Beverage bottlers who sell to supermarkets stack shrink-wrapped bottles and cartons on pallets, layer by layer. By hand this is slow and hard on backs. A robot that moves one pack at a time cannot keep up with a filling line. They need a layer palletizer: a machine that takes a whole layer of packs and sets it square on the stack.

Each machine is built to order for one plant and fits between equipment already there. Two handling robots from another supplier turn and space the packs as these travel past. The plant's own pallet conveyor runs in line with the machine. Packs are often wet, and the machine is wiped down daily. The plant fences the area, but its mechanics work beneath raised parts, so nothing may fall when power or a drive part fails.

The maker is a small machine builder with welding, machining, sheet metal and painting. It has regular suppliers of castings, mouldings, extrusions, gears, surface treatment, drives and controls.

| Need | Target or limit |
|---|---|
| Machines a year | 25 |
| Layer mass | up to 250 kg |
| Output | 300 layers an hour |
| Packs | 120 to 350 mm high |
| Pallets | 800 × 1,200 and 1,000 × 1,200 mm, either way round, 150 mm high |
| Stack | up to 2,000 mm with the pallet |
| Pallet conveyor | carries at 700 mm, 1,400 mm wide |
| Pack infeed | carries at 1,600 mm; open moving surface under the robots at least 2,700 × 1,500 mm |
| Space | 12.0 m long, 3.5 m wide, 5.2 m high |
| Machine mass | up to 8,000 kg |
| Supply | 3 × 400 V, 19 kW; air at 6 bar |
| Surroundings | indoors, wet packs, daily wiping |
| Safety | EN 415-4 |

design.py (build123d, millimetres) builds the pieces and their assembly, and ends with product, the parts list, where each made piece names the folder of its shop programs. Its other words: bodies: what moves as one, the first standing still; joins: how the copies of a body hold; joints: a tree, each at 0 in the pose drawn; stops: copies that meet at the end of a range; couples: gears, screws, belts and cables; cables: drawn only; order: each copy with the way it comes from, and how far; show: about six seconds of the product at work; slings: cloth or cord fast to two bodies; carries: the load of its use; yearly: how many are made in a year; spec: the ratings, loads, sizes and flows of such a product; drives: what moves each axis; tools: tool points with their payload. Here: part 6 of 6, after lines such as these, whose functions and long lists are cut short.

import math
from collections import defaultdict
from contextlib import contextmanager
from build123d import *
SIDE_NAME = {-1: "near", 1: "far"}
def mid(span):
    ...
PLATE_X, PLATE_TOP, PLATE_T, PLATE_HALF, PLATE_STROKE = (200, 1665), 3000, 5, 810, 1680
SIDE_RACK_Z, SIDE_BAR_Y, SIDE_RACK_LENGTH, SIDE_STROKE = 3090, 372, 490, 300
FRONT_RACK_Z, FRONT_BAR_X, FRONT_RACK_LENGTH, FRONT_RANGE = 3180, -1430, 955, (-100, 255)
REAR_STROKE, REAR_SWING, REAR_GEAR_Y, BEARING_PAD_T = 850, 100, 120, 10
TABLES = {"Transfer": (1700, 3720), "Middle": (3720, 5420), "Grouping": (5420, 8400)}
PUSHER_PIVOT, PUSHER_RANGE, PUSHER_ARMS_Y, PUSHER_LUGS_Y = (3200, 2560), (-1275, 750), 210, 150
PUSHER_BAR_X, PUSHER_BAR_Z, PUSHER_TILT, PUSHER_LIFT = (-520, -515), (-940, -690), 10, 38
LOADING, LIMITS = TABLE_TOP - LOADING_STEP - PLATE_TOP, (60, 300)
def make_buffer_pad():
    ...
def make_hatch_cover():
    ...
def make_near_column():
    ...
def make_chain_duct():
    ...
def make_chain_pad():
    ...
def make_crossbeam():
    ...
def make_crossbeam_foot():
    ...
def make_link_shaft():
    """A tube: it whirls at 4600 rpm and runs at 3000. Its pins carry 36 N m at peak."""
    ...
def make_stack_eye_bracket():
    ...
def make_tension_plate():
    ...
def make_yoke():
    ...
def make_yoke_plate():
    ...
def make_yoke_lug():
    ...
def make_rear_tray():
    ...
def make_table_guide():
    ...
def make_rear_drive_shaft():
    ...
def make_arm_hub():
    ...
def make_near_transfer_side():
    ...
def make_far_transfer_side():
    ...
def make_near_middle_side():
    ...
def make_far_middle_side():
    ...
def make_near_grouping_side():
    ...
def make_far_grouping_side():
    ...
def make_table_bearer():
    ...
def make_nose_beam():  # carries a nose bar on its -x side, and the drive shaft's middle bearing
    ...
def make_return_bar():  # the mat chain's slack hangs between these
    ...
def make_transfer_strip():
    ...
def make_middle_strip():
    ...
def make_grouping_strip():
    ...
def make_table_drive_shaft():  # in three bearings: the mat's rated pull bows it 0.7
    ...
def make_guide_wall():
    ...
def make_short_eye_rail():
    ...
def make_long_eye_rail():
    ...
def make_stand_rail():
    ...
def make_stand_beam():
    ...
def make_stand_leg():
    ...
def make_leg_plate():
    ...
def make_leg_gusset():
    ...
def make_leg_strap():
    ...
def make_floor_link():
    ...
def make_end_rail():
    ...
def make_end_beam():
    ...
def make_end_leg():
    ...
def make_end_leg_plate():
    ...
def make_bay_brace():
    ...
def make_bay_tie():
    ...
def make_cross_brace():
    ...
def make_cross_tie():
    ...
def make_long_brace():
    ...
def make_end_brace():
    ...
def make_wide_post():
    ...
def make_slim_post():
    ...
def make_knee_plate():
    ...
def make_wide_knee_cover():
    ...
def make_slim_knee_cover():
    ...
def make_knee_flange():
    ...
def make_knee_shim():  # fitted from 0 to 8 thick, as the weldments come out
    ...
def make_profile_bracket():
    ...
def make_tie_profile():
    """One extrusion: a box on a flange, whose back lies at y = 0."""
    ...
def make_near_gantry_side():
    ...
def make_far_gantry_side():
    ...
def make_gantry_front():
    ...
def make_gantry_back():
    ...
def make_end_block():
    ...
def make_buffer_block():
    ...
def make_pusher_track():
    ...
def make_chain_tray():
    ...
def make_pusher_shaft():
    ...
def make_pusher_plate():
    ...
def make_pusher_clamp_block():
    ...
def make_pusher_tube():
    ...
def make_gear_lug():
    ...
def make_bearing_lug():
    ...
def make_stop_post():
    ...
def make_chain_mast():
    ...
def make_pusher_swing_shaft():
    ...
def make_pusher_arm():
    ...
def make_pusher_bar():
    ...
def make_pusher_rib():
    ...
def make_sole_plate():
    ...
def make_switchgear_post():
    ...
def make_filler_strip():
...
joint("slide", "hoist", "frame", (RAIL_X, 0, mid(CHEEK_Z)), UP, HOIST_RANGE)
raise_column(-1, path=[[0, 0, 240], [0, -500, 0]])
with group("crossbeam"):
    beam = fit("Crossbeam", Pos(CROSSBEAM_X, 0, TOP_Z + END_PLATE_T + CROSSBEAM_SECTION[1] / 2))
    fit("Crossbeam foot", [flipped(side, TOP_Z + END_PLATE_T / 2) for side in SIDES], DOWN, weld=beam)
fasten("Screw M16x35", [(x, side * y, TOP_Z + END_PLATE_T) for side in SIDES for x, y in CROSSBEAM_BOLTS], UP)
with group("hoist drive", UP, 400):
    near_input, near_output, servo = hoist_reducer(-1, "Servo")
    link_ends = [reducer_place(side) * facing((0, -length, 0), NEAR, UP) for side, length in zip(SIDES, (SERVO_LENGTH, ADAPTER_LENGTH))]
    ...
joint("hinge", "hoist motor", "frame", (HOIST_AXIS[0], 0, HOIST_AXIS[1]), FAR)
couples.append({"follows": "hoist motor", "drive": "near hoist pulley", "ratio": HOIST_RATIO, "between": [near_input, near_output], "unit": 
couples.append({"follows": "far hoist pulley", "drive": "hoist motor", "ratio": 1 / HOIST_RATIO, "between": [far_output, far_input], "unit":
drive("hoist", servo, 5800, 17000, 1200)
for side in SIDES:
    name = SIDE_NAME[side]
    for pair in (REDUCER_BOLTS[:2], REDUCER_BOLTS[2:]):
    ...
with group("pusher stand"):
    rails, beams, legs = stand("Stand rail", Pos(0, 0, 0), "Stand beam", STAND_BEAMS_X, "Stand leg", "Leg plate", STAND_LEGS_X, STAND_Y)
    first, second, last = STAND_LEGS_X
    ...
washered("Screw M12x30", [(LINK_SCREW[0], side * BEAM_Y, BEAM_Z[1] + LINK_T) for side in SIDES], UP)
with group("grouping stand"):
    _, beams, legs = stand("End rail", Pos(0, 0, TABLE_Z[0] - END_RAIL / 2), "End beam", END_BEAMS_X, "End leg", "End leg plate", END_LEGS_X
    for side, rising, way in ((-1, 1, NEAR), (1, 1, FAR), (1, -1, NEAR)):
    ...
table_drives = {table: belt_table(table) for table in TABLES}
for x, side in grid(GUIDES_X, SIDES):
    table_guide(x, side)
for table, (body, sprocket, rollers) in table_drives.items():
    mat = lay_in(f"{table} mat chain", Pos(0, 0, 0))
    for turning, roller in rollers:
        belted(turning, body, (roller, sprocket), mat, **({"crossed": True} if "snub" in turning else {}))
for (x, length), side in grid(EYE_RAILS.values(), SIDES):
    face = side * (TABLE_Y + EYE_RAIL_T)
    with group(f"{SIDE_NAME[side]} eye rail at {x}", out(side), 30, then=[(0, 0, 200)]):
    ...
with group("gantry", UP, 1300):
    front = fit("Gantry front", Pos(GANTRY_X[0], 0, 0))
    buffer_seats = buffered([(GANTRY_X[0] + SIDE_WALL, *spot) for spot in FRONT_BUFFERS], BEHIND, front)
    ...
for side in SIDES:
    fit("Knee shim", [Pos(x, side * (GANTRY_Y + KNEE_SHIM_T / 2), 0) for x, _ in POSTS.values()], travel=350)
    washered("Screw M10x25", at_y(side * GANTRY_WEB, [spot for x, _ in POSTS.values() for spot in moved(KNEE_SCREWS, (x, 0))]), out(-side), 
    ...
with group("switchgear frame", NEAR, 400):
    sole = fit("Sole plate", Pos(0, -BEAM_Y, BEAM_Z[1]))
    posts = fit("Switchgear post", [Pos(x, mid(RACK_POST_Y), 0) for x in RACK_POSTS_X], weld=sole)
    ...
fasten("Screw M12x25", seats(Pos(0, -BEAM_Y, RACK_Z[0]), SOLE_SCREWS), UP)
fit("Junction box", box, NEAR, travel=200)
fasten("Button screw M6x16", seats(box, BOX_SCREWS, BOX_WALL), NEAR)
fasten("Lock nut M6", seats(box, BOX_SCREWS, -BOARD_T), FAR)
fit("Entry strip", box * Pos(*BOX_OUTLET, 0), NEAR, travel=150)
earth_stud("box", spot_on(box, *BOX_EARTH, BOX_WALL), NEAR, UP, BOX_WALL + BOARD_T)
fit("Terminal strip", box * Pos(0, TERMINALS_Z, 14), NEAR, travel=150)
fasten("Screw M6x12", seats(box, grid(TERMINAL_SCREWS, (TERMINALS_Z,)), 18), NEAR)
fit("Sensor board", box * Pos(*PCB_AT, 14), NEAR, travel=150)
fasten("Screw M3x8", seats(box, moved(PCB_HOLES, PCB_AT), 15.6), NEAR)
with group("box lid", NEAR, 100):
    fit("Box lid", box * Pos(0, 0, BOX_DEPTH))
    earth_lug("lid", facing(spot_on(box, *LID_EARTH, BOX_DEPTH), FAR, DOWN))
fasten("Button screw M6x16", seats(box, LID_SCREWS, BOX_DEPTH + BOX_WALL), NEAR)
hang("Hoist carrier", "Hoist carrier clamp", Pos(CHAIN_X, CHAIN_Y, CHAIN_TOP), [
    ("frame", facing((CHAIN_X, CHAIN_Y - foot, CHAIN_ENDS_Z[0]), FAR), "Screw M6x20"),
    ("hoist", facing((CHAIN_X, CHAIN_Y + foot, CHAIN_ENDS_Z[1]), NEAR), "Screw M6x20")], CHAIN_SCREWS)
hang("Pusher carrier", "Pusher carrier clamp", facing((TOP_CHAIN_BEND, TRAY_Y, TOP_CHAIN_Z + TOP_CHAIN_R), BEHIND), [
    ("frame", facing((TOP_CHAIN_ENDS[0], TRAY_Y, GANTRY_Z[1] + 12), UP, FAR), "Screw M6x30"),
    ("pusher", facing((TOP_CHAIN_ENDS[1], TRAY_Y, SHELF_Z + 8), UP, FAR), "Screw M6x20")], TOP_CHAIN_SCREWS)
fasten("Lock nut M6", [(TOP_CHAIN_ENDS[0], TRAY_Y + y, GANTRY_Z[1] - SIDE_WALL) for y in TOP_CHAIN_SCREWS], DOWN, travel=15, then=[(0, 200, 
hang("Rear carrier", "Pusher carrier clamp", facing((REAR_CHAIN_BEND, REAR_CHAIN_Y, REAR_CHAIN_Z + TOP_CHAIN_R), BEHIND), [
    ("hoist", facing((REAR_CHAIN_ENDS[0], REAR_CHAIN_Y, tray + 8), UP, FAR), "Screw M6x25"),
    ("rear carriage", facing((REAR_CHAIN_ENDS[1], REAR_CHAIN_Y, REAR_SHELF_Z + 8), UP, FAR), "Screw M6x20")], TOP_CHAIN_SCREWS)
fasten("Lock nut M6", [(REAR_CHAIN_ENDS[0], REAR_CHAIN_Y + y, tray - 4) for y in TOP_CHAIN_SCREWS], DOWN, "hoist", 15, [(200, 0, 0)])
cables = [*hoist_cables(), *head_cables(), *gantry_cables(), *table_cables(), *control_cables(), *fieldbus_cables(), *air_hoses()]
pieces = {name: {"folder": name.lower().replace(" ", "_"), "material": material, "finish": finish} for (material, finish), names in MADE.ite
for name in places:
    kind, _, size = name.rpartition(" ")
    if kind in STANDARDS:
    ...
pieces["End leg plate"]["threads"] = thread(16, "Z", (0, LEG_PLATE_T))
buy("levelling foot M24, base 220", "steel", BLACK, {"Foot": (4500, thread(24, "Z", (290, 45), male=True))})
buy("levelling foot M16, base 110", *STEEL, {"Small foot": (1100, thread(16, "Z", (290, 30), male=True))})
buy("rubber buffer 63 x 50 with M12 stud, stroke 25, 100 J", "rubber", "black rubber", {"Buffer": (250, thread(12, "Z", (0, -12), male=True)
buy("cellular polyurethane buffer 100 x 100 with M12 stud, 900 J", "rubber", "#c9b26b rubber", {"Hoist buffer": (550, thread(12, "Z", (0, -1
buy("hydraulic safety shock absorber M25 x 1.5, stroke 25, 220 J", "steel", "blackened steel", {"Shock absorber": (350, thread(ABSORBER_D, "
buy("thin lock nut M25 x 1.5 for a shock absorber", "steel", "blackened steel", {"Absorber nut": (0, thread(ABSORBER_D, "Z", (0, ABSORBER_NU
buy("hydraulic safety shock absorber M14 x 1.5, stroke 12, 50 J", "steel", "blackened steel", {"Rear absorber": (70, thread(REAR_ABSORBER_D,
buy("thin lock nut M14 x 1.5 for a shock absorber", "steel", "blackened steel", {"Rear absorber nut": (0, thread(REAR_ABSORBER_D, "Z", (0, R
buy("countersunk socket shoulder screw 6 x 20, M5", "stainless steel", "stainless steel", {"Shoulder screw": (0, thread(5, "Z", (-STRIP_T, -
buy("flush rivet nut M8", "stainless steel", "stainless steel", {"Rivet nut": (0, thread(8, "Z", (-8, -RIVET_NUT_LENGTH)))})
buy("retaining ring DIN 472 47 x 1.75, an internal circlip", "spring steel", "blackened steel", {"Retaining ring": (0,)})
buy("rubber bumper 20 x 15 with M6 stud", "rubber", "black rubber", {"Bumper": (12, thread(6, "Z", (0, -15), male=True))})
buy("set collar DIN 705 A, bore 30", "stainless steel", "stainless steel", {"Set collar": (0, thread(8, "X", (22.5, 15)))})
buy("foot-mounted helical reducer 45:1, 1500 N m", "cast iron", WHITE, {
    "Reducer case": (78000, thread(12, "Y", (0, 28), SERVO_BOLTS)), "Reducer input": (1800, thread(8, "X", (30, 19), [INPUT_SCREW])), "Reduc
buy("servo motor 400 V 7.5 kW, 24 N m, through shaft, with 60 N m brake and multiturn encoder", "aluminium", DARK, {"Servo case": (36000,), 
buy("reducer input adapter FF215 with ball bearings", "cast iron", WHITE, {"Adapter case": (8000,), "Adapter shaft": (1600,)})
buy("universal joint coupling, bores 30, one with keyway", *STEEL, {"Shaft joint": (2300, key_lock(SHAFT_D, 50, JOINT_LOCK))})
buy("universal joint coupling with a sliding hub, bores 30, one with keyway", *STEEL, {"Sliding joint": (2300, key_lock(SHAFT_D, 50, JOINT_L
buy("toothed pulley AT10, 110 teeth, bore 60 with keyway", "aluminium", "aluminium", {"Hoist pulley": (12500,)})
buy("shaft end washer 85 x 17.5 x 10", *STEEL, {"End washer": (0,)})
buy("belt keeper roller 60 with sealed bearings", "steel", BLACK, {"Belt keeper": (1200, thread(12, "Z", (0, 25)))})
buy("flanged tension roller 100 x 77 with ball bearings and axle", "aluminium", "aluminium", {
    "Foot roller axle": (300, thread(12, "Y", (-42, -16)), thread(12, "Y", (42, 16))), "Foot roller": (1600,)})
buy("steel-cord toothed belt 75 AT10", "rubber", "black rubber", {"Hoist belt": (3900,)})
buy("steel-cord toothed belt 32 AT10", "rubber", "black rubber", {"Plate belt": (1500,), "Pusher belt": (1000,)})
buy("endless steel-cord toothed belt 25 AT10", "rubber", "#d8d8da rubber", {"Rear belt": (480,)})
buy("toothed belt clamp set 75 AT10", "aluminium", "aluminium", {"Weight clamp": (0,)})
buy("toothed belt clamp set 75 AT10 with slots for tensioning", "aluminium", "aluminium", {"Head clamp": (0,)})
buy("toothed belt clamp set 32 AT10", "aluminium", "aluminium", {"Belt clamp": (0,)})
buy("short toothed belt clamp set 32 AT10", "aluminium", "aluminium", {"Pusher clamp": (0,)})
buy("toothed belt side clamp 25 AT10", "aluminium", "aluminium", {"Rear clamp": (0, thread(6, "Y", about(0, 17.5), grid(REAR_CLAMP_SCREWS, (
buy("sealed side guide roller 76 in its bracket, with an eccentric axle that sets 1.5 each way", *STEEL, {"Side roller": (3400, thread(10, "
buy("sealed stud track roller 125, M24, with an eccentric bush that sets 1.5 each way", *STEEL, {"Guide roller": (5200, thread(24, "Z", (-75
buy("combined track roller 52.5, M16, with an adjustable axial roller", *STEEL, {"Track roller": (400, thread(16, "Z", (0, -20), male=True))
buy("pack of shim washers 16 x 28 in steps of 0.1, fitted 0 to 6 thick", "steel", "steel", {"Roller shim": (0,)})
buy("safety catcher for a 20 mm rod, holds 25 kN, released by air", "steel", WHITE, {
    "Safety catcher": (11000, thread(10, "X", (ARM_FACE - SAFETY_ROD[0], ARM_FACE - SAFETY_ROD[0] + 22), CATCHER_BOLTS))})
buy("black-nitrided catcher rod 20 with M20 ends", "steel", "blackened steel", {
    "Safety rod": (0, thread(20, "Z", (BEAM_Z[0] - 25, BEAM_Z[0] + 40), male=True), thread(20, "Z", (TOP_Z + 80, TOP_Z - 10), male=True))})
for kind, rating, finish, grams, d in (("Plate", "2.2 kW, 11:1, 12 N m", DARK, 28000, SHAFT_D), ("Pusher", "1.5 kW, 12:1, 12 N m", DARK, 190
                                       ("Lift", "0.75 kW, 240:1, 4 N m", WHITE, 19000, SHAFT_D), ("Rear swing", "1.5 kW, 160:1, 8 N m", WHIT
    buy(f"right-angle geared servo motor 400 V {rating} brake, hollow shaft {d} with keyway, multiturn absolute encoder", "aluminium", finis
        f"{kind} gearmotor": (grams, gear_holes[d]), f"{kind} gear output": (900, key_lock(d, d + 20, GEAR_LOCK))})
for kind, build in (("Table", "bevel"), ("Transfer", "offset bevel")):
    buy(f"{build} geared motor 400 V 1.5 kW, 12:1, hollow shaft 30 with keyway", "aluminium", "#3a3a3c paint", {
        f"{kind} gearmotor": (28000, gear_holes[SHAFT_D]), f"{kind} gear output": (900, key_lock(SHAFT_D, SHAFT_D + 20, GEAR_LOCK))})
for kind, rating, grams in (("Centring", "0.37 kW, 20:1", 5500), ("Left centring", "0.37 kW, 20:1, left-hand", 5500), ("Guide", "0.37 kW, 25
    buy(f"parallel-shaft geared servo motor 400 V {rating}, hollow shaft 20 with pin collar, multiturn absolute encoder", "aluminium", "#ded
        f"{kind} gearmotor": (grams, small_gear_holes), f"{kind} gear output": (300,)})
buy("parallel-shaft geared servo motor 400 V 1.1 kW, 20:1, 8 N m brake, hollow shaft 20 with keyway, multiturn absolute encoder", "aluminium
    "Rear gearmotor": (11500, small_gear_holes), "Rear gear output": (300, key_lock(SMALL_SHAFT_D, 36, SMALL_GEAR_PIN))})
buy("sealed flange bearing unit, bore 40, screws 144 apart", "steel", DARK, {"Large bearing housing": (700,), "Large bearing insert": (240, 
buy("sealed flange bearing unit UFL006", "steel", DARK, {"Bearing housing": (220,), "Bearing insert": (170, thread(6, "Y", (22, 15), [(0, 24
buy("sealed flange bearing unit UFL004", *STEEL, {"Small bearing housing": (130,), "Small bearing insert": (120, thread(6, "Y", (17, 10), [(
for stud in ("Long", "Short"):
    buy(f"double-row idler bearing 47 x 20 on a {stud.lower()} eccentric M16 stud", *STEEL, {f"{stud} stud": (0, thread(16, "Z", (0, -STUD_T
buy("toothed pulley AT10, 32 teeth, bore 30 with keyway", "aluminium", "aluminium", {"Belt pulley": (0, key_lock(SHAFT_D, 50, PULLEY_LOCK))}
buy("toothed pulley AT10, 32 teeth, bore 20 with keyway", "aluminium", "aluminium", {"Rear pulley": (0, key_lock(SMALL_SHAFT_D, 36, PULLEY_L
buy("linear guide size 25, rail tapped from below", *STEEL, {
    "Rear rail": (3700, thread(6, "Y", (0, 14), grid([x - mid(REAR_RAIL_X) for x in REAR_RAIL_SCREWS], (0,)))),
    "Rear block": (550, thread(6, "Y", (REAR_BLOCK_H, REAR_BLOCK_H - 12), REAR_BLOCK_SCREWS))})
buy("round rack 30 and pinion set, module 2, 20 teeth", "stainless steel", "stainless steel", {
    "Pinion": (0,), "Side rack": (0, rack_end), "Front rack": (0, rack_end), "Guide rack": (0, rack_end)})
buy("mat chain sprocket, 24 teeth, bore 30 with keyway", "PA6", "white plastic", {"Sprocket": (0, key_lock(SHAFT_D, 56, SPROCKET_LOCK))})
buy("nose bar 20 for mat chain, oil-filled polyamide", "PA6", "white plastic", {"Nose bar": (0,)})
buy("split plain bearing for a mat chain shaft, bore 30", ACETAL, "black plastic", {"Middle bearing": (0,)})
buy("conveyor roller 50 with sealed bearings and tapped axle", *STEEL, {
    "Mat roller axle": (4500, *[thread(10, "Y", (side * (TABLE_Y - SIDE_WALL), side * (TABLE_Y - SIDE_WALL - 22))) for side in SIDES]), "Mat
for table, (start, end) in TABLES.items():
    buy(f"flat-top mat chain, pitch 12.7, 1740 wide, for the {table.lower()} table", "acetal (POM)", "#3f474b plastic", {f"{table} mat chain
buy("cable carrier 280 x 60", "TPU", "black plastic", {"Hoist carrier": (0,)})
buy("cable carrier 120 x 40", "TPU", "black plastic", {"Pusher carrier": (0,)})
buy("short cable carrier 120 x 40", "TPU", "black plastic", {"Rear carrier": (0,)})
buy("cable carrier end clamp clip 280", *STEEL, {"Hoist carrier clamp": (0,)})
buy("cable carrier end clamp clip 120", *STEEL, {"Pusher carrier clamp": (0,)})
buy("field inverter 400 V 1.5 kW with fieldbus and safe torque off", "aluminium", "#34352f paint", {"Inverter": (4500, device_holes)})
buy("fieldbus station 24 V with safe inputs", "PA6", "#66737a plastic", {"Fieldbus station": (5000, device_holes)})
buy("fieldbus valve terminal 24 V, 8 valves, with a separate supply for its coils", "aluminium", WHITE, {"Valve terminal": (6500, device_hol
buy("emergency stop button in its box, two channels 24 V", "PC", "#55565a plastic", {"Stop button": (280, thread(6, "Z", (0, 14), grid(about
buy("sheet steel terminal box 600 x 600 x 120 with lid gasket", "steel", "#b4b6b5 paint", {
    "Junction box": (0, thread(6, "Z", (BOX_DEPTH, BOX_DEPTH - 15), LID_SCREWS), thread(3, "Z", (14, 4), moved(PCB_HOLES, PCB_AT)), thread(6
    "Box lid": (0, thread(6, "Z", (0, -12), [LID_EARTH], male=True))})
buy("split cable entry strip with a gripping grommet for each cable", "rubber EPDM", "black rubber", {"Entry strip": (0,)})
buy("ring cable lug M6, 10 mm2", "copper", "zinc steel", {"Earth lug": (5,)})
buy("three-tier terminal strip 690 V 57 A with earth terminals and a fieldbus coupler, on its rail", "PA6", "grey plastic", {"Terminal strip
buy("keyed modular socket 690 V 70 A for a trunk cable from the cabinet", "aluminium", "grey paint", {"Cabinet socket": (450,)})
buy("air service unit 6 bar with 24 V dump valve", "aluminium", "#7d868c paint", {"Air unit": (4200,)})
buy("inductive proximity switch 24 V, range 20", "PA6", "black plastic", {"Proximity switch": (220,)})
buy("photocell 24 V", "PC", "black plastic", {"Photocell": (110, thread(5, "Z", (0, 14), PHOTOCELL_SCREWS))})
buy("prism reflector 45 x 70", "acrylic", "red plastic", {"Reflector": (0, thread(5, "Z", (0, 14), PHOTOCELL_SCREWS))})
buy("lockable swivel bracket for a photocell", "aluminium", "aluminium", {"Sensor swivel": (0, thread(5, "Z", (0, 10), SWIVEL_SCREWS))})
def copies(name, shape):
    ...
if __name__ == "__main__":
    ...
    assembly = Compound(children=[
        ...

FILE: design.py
        *copies("Yoke", make_yoke()),  # Yoke
        *copies("Yoke plate", make_yoke_plate()),  # Yoke plate
        *copies("Yoke lug", make_yoke_lug()),  # Yoke lug
        *copies("Rear tray", make_rear_tray()),  # Rear tray
        *copies("Rear gearmotor", make_rear_gear_case()),  # Rear gearmotor
        *copies("Rear gear output", make_rear_gear_output()),  # Rear gear output
        *copies("Rear pulley", make_rear_pulley()),  # Rear pulley
        *copies("Rear drive shaft", make_rear_drive_shaft()),  # Rear drive shaft
        *copies("Small bearing housing", make_small_bearing_housing()),  # Small bearing housing
        *copies("Small bearing insert", make_small_bearing_insert()),  # Small bearing insert
        *copies("Rear belt", make_rear_belt()),  # Rear belt
        *copies("Stack eye bracket", make_stack_eye_bracket()),  # Stack eye bracket
        *copies("Sensor swivel", make_sensor_swivel()),  # Sensor swivel
        *copies("Photocell", make_photocell()),  # Photocell
        *copies("Reflector", make_reflector()),  # Reflector
        *copies("Near column", make_near_column()),  # Near column
        *copies("Chain duct", make_chain_duct()),  # Chain duct
        *copies("Chain pad", make_chain_pad()),  # Chain pad
        *copies("Crossbeam", make_crossbeam()),  # Crossbeam
        *copies("Crossbeam foot", make_crossbeam_foot()),  # Crossbeam foot
        *copies("Reducer case", make_reducer_case()),  # Reducer case
        *copies("Reducer input", make_reducer_input()),  # Reducer input
        *copies("Reducer output", make_reducer_output()),  # Reducer output
        *copies("Hoist pulley", make_hoist_pulley()),  # Hoist pulley
        *copies("End washer", make_end_washer()),  # End washer
        *copies("Servo case", make_servo_case()),  # Servo case
        *copies("Servo shaft", make_servo_shaft()),  # Servo shaft
        *copies("Shaft joint", make_shaft_joint()),  # Shaft joint
        *copies("Link shaft", make_link_shaft()),  # Link shaft
        *copies("Sliding joint", make_sliding_joint()),  # Sliding joint
        *copies("Adapter case", make_adapter_case()),  # Adapter case
        *copies("Adapter shaft", make_adapter_shaft()),  # Adapter shaft
        *copies("Hoist belt", make_hoist_belt()),  # Hoist belt
        *copies("Hatch cover", make_hatch_cover()),  # Hatch cover
        *copies("Belt keeper", make_belt_keeper()),  # Belt keeper
        *copies("Safety rod", make_safety_rod()),  # Safety rod
        *copies("Stand rail", make_stand_rail()),  # Stand rail
        *copies("Stand beam", make_stand_beam()),  # Stand beam
        *copies("Stand leg", make_stand_leg()),  # Stand leg
        *copies("Leg plate", make_leg_plate()),  # Leg plate
        *copies("Floor link", make_floor_link()),  # Floor link
        *copies("Wide post", make_wide_post()),  # Wide post
        *copies("Knee plate", make_knee_plate()),  # Knee plate
        *copies("Knee flange", make_knee_flange()),  # Knee flange
        *copies("Wide knee cover", make_wide_knee_cover()),  # Wide knee cover
        *copies("Profile bracket", make_profile_bracket()),  # Profile bracket
        *copies("Slim post", make_slim_post()),  # Slim post
        *copies("Slim knee cover", make_slim_knee_cover()),  # Slim knee cover
        *copies("Bay tie", make_bay_tie()),  # Bay tie
        *copies("Cross tie", make_cross_tie()),  # Cross tie
        *copies("Cross brace", make_cross_brace()),  # Cross brace
        *copies("Rivet nut", make_rivet_nut()),  # Rivet nut
        *copies("Leg gusset", make_leg_gusset()),  # Leg gusset
        *copies("Leg strap", make_leg_strap()),  # Leg strap
        *copies("Bay brace", make_bay_brace()),  # Bay brace
        *copies("Return bar", make_return_bar()),  # Return bar
        *copies("End rail", make_end_rail()),  # End rail
        *copies("End beam", make_end_beam()),  # End beam
        *copies("End leg", make_end_leg()),  # End leg
        *copies("End leg plate", make_end_leg_plate()),  # End leg plate
        *copies("Long brace", make_long_brace()),  # Long brace
        *copies("End brace", make_end_brace()),  # End brace
        *copies("Small foot", make_small_foot()),  # Small foot
        *copies("Near transfer side", make_near_transfer_side()),  # Near transfer side
        *copies("Table bearer", make_table_bearer()),  # Table bearer
        *copies("Nose beam", make_nose_beam()),  # Nose beam
        *copies("Far transfer side", make_far_transfer_side()),  # Far transfer side
        *copies("Transfer strip", make_transfer_strip()),  # Transfer strip
        *copies("Nose bar", make_nose_bar()),  # Nose bar
        *copies("Mat roller axle", make_mat_roller_axle()),  # Mat roller axle
        *copies("Mat roller", make_mat_roller()),  # Mat roller
        *copies("Middle bearing", make_middle_bearing()),  # Middle bearing
        *copies("Transfer gearmotor", make_transfer_gear_case()),  # Transfer gearmotor
        *copies("Transfer gear output", make_gear_output()),  # Transfer gear output
        *copies("Sprocket", make_sprocket()),  # Sprocket
        *copies("Table drive shaft", make_table_drive_shaft()),  # Table drive shaft
        *copies("Near middle side", make_near_middle_side()),  # Near middle side
        *copies("Far middle side", make_far_middle_side()),  # Far middle side
        *copies("Middle strip", make_middle_strip()),  # Middle strip
        *copies("Table gearmotor", make_table_gear_case()),  # Table gearmotor
        *copies("Table gear output", make_gear_output()),  # Table gear output
        *copies("Near grouping side", make_near_grouping_side()),  # Near grouping side
        *copies("Far grouping side", make_far_grouping_side()),  # Far grouping side
        *copies("Grouping strip", make_grouping_strip()),  # Grouping strip
        *copies("Guide wall", make_guide_wall()),  # Guide wall
        *copies("Guide gearmotor", make_guide_gear_case()),  # Guide gearmotor
        *copies("Guide gear output", make_small_gear_output()),  # Guide gear output
        *copies("Guide rack", make_guide_rack()),  # Guide rack
        *copies("Table guide", make_table_guide()),  # Table guide
        *copies("Transfer mat chain", make_transfer_mat_chain()),  # Transfer mat chain
        *copies("Middle mat chain", make_middle_mat_chain()),  # Middle mat chain
        *copies("Grouping mat chain", make_grouping_mat_chain()),  # Grouping mat chain
        *copies("Short eye rail", make_short_eye_rail()),  # Short eye rail
        *copies("Long eye rail", make_long_eye_rail()),  # Long eye rail
        *copies("Gantry front", make_gantry_front()),  # Gantry front
        *copies("Buffer pad", make_buffer_pad()),  # Buffer pad
        *copies("Near gantry side", make_near_gantry_side()),  # Near gantry side
        *copies("Pusher track", make_pusher_track()),  # Pusher track
        *copies("End block", make_end_block()),  # End block
        *copies("Buffer block", make_buffer_block()),  # Buffer block
        *copies("Chain tray", make_chain_tray()),  # Chain tray
        *copies("Far gantry side", make_far_gantry_side()),  # Far gantry side
        *copies("Buffer", make_buffer()),  # Buffer
        *copies("Pusher tube", make_pusher_tube()),  # Pusher tube
        *copies("Pusher plate", make_pusher_plate()),  # Pusher plate
        *copies("Pusher clamp block", make_pusher_clamp_block()),  # Pusher clamp block
        *copies("Gear lug", make_gear_lug()),  # Gear lug
        *copies("Bearing lug", make_bearing_lug()),  # Bearing lug
        *copies("Stop post", make_stop_post()),  # Stop post
        *copies("Chain mast", make_chain_mast()),  # Chain mast
        *copies("Pusher clamp", make_pusher_clamp()),  # Pusher clamp
        *copies("Lift gearmotor", make_servo_gear_case()),  # Lift gearmotor
        *copies("Lift gear output", make_gear_output()),  # Lift gear output
        *copies("Pusher bar", make_pusher_bar()),  # Pusher bar
        *copies("Pusher rib", make_pusher_rib()),  # Pusher rib
        *copies("Pusher arm", make_pusher_arm()),  # Pusher arm
        *copies("Arm hub", make_arm_hub()),  # Arm hub
        *copies("Pusher swing shaft", make_pusher_swing_shaft()),  # Pusher swing shaft
        *copies("Pusher gearmotor", make_servo_gear_case()),  # Pusher gearmotor
        *copies("Pusher gear output", make_gear_output()),  # Pusher gear output
        *copies("Pusher shaft", make_pusher_shaft()),  # Pusher shaft
        *copies("Tension plate", make_tension_plate()),  # Tension plate
        *copies("Pusher belt", make_pusher_belt()),  # Pusher belt
        *copies("Gantry back", make_gantry_back()),  # Gantry back
        *copies("Knee shim", make_knee_shim()),  # Knee shim
        *copies("Tie profile", make_tie_profile()),  # Tie profile
        *copies("Sole plate", make_sole_plate()),  # Sole plate
        *copies("Switchgear post", make_switchgear_post()),  # Switchgear post
        *copies("Mounting plate", make_mounting_plate()),  # Mounting plate
        *copies("Filler strip", make_filler_strip()),  # Filler strip
        *copies("Inverter", make_inverter()),  # Inverter
        *copies("Fieldbus station", make_fieldbus_station()),  # Fieldbus station
        *copies("Valve terminal", make_valve_terminal()),  # Valve terminal
        *copies("Stop button", make_stop_button()),  # Stop button
        *copies("Cabinet socket", make_cabinet_socket()),  # Cabinet socket
        *copies("Air unit", make_air_unit()),  # Air unit
        *copies("Junction box", make_junction_box()),  # Junction box
        *copies("Entry strip", make_entry_strip()),  # Entry strip
        *copies("Terminal strip", make_terminal_strip()),  # Terminal strip
        *copies("Sensor board", make_sensor_board()),  # Sensor board
        *copies("Box lid", make_box_lid()),  # Box lid
        *copies("Hoist carrier", make_hoist_carrier()),  # Hoist carrier
        *copies("Hoist carrier clamp", make_hoist_carrier_clamp()),  # Hoist carrier clamp
        *copies("Pusher carrier", make_pusher_carrier()),  # Pusher carrier
        *copies("Pusher carrier clamp", make_pusher_carrier_clamp()),  # Pusher carrier clamp
        *copies("Rear carrier", make_rear_carrier()),  # Rear carrier
        *copies("Bolt M10x60", make_bolt(10, 60)),  # Bolt M10x60
        *copies("Bolt M12x110", make_bolt(12, 110)),  # Bolt M12x110
        *copies("Bolt M20x60", make_bolt(20, 60)),  # Bolt M20x60
        *copies("Button screw M5x6", make_button_screw(5, 6)),  # Button screw M5x6
        *copies("Button screw M5x8", make_button_screw(5, 8)),  # Button screw M5x8
        *copies("Button screw M5x10", make_button_screw(5, 10)),  # Button screw M5x10
        *copies("Button screw M6x8", make_button_screw(6, 8)),  # Button screw M6x8
        *copies("Button screw M6x16", make_button_screw(6, 16)),  # Button screw M6x16
        *copies("Button screw M6x20", make_button_screw(6, 20)),  # Button screw M6x20
        *copies("Button screw M6x25", make_button_screw(6, 25)),  # Button screw M6x25
        *copies("Grommet 20", make_grommet(20)),  # Grommet 20
        *copies("Grommet 42", make_grommet(42)),  # Grommet 42
        *copies("Grommet 80", make_grommet(80)),  # Grommet 80
        *copies("Key 6x6x50", make_key(6, 6, 50)),  # Key 6x6x50
        *copies("Key 6x6x80", make_key(6, 6, 80)),  # Key 6x6x80
        *copies("Key 8x7x36", make_key(8, 7, 36)),  # Key 8x7x36
        *copies("Key 8x7x56", make_key(8, 7, 56)),  # Key 8x7x56
        *copies("Key 8x7x100", make_key(8, 7, 100)),  # Key 8x7x100
        *copies("Key 12x8x80", make_key(12, 8, 80)),  # Key 12x8x80
        *copies("Key 12x8x100", make_key(12, 8, 100)),  # Key 12x8x100
        *copies("Lock nut M6", make_lock_nut(6)),  # Lock nut M6
        *copies("Lock nut M8", make_lock_nut(8)),  # Lock nut M8

        *copies("Lock nut M10", make_lock_nut(10)),  # Lock nut M10
        *copies("Lock nut M16", make_lock_nut(16)),  # Lock nut M16
        *copies("Lock nut M20", make_lock_nut(20)),  # Lock nut M20
        *copies("Nut M10", make_nut(10)),  # Nut M10
        *copies("Nut M12", make_nut(12)),  # Nut M12
        *copies("Nut M16", make_nut(16)),  # Nut M16
        *copies("Nut M20", make_nut(20)),  # Nut M20
        *copies("Nut M24", make_nut(24)),  # Nut M24
        *copies("Pin 6x36", make_spring_pin(6, 36)),  # Pin 6x36
        *copies("Pin 10x50", make_spring_pin(10, 50)),  # Pin 10x50
        *copies("Pin 12x40", make_spring_pin(12, 40)),  # Pin 12x40
        *copies("Screw M3x8", make_screw(3, 8)),  # Screw M3x8
        *copies("Screw M4x12", make_screw(4, 12)),  # Screw M4x12
        *copies("Screw M5x8", make_screw(5, 8)),  # Screw M5x8
        *copies("Screw M5x16", make_screw(5, 16)),  # Screw M5x16
        *copies("Screw M5x25", make_screw(5, 25)),  # Screw M5x25
        *copies("Screw M5x45", make_screw(5, 45)),  # Screw M5x45
        *copies("Screw M6x12", make_screw(6, 12)),  # Screw M6x12
        *copies("Screw M6x16", make_screw(6, 16)),  # Screw M6x16
        *copies("Screw M6x20", make_screw(6, 20)),  # Screw M6x20
        *copies("Screw M6x25", make_screw(6, 25)),  # Screw M6x25
        *copies("Screw M6x30", make_screw(6, 30)),  # Screw M6x30
        *copies("Screw M8x16", make_screw(8, 16)),  # Screw M8x16
        *copies("Screw M8x20", make_screw(8, 20)),  # Screw M8x20
        *copies("Screw M8x25", make_screw(8, 25)),  # Screw M8x25
        *copies("Screw M10x20", make_screw(10, 20)),  # Screw M10x20
        *copies("Screw M10x25", make_screw(10, 25)),  # Screw M10x25
        *copies("Screw M10x30", make_screw(10, 30)),  # Screw M10x30
        *copies("Screw M10x35", make_screw(10, 35)),  # Screw M10x35
        *copies("Screw M10x40", make_screw(10, 40)),  # Screw M10x40
        *copies("Screw M10x45", make_screw(10, 45)),  # Screw M10x45
        *copies("Screw M12x20", make_screw(12, 20)),  # Screw M12x20
        *copies("Screw M12x25", make_screw(12, 25)),  # Screw M12x25
        *copies("Screw M12x30", make_screw(12, 30)),  # Screw M12x30
        *copies("Screw M12x35", make_screw(12, 35)),  # Screw M12x35
        *copies("Screw M12x40", make_screw(12, 40)),  # Screw M12x40
        *copies("Screw M16x35", make_screw(16, 35)),  # Screw M16x35
        *copies("Screw M16x40", make_screw(16, 40)),  # Screw M16x40
        *copies("Screw M16x50", make_screw(16, 50)),  # Screw M16x50
        *copies("Set screw M6x8", make_set_screw(6, 8)),  # Set screw M6x8
        *copies("Set screw M6x10", make_set_screw(6, 10)),  # Set screw M6x10
        *copies("Set screw M8x8", make_set_screw(8, 8)),  # Set screw M8x8
        *copies("Set screw M8x10", make_set_screw(8, 10)),  # Set screw M8x10
        *copies("Shoulder screw", make_shoulder_screw()),  # Shoulder screw
        *copies("Sunk screw M6x20", make_sunk_screw(6, 20)),  # Sunk screw M6x20
        *copies("Sunk screw M8x25", make_sunk_screw(8, 25)),  # Sunk screw M8x25
        *copies("Sunk screw M8x80", make_sunk_screw(8, 80)),  # Sunk screw M8x80
        *copies("Sunk screw M10x25", make_sunk_screw(10, 25)),  # Sunk screw M10x25
        *copies("Washer M8", make_washer(8)),  # Washer M8
        *copies("Washer M10", make_washer(10)),  # Washer M10
        *copies("Washer M12", make_washer(12)),  # Washer M12
    ])

GUIDES = [name for name in bodies if name.endswith(" guide")]
SIDE_BARS = [f"{name} side bar" for name in SIDE_NAME.values()]
BELTS = [f"{table.lower()} belt" for table in TABLES]
show = [
    {"move": {"hoist": LOADING, "pusher": PUSHER_RANGE[1], "pusher lift": PUSHER_LIFT - PUSHER_TILT, "front bar": FRONT_RANGE[0],
              **dict.fromkeys(SIDE_BARS, SIDE_STROKE), **dict.fromkeys(BELTS, -720)}, "seconds": 1.3},
    {"move": dict.fromkeys(GUIDES, -280), "seconds": 0.4},
    {"move": dict.fromkeys(GUIDES, 0), "seconds": 0.3},
    {"move": {"pusher lift": -PUSHER_TILT}, "seconds": 0.4},
    {"move": {"pusher": -1240, **dict.fromkeys(BELTS, -3060)}, "seconds": 1.4},
    {"move": {"pusher": 0, "plate": -PLATE_STROKE}, "seconds": 1.1},
    {"move": {"hoist": -2000, "rear bar": REAR_SWING}, "seconds": 0.9},
    {"move": {"rear carriage": -725, "front bar": 130, **dict.fromkeys(SIDE_BARS, 228)}, "seconds": 0.8},
    {"move": {"plate": 0}, "seconds": 1.1},
    {"move": {"hoist": 0, "rear carriage": 0, "rear bar": 0, "pusher lift": 0, "front bar": 0, **dict.fromkeys(SIDE_BARS, 0)}, "seconds": 1.5},
]
LAYER_KG = 250

product = {
    "name": "Layer palletizer",
    "yearly": 25,
    "pieces": pieces,
    "bodies": dict(bodies),
    "joins": joins,
    "joints": joints,
    "stops": stops,
    "couples": couples,
    "drives": drives,
    "slings": slings,
    "cables": cables,
    "tools": [{"on": "Shuttle plate-1", "at": [mid(PLATE_X), 0, PLATE_TOP], "payload_kg": LAYER_KG}],
    "carries": [{"on": ["Shuttle plate-1"], "newtons": 10 * LAYER_KG}],
    "order": steps[0],
    "show": show,
    "spec": {"size": [10800, 3120, 4680], "grams": 7000000, "volts": 400, "watts": 19000},
}
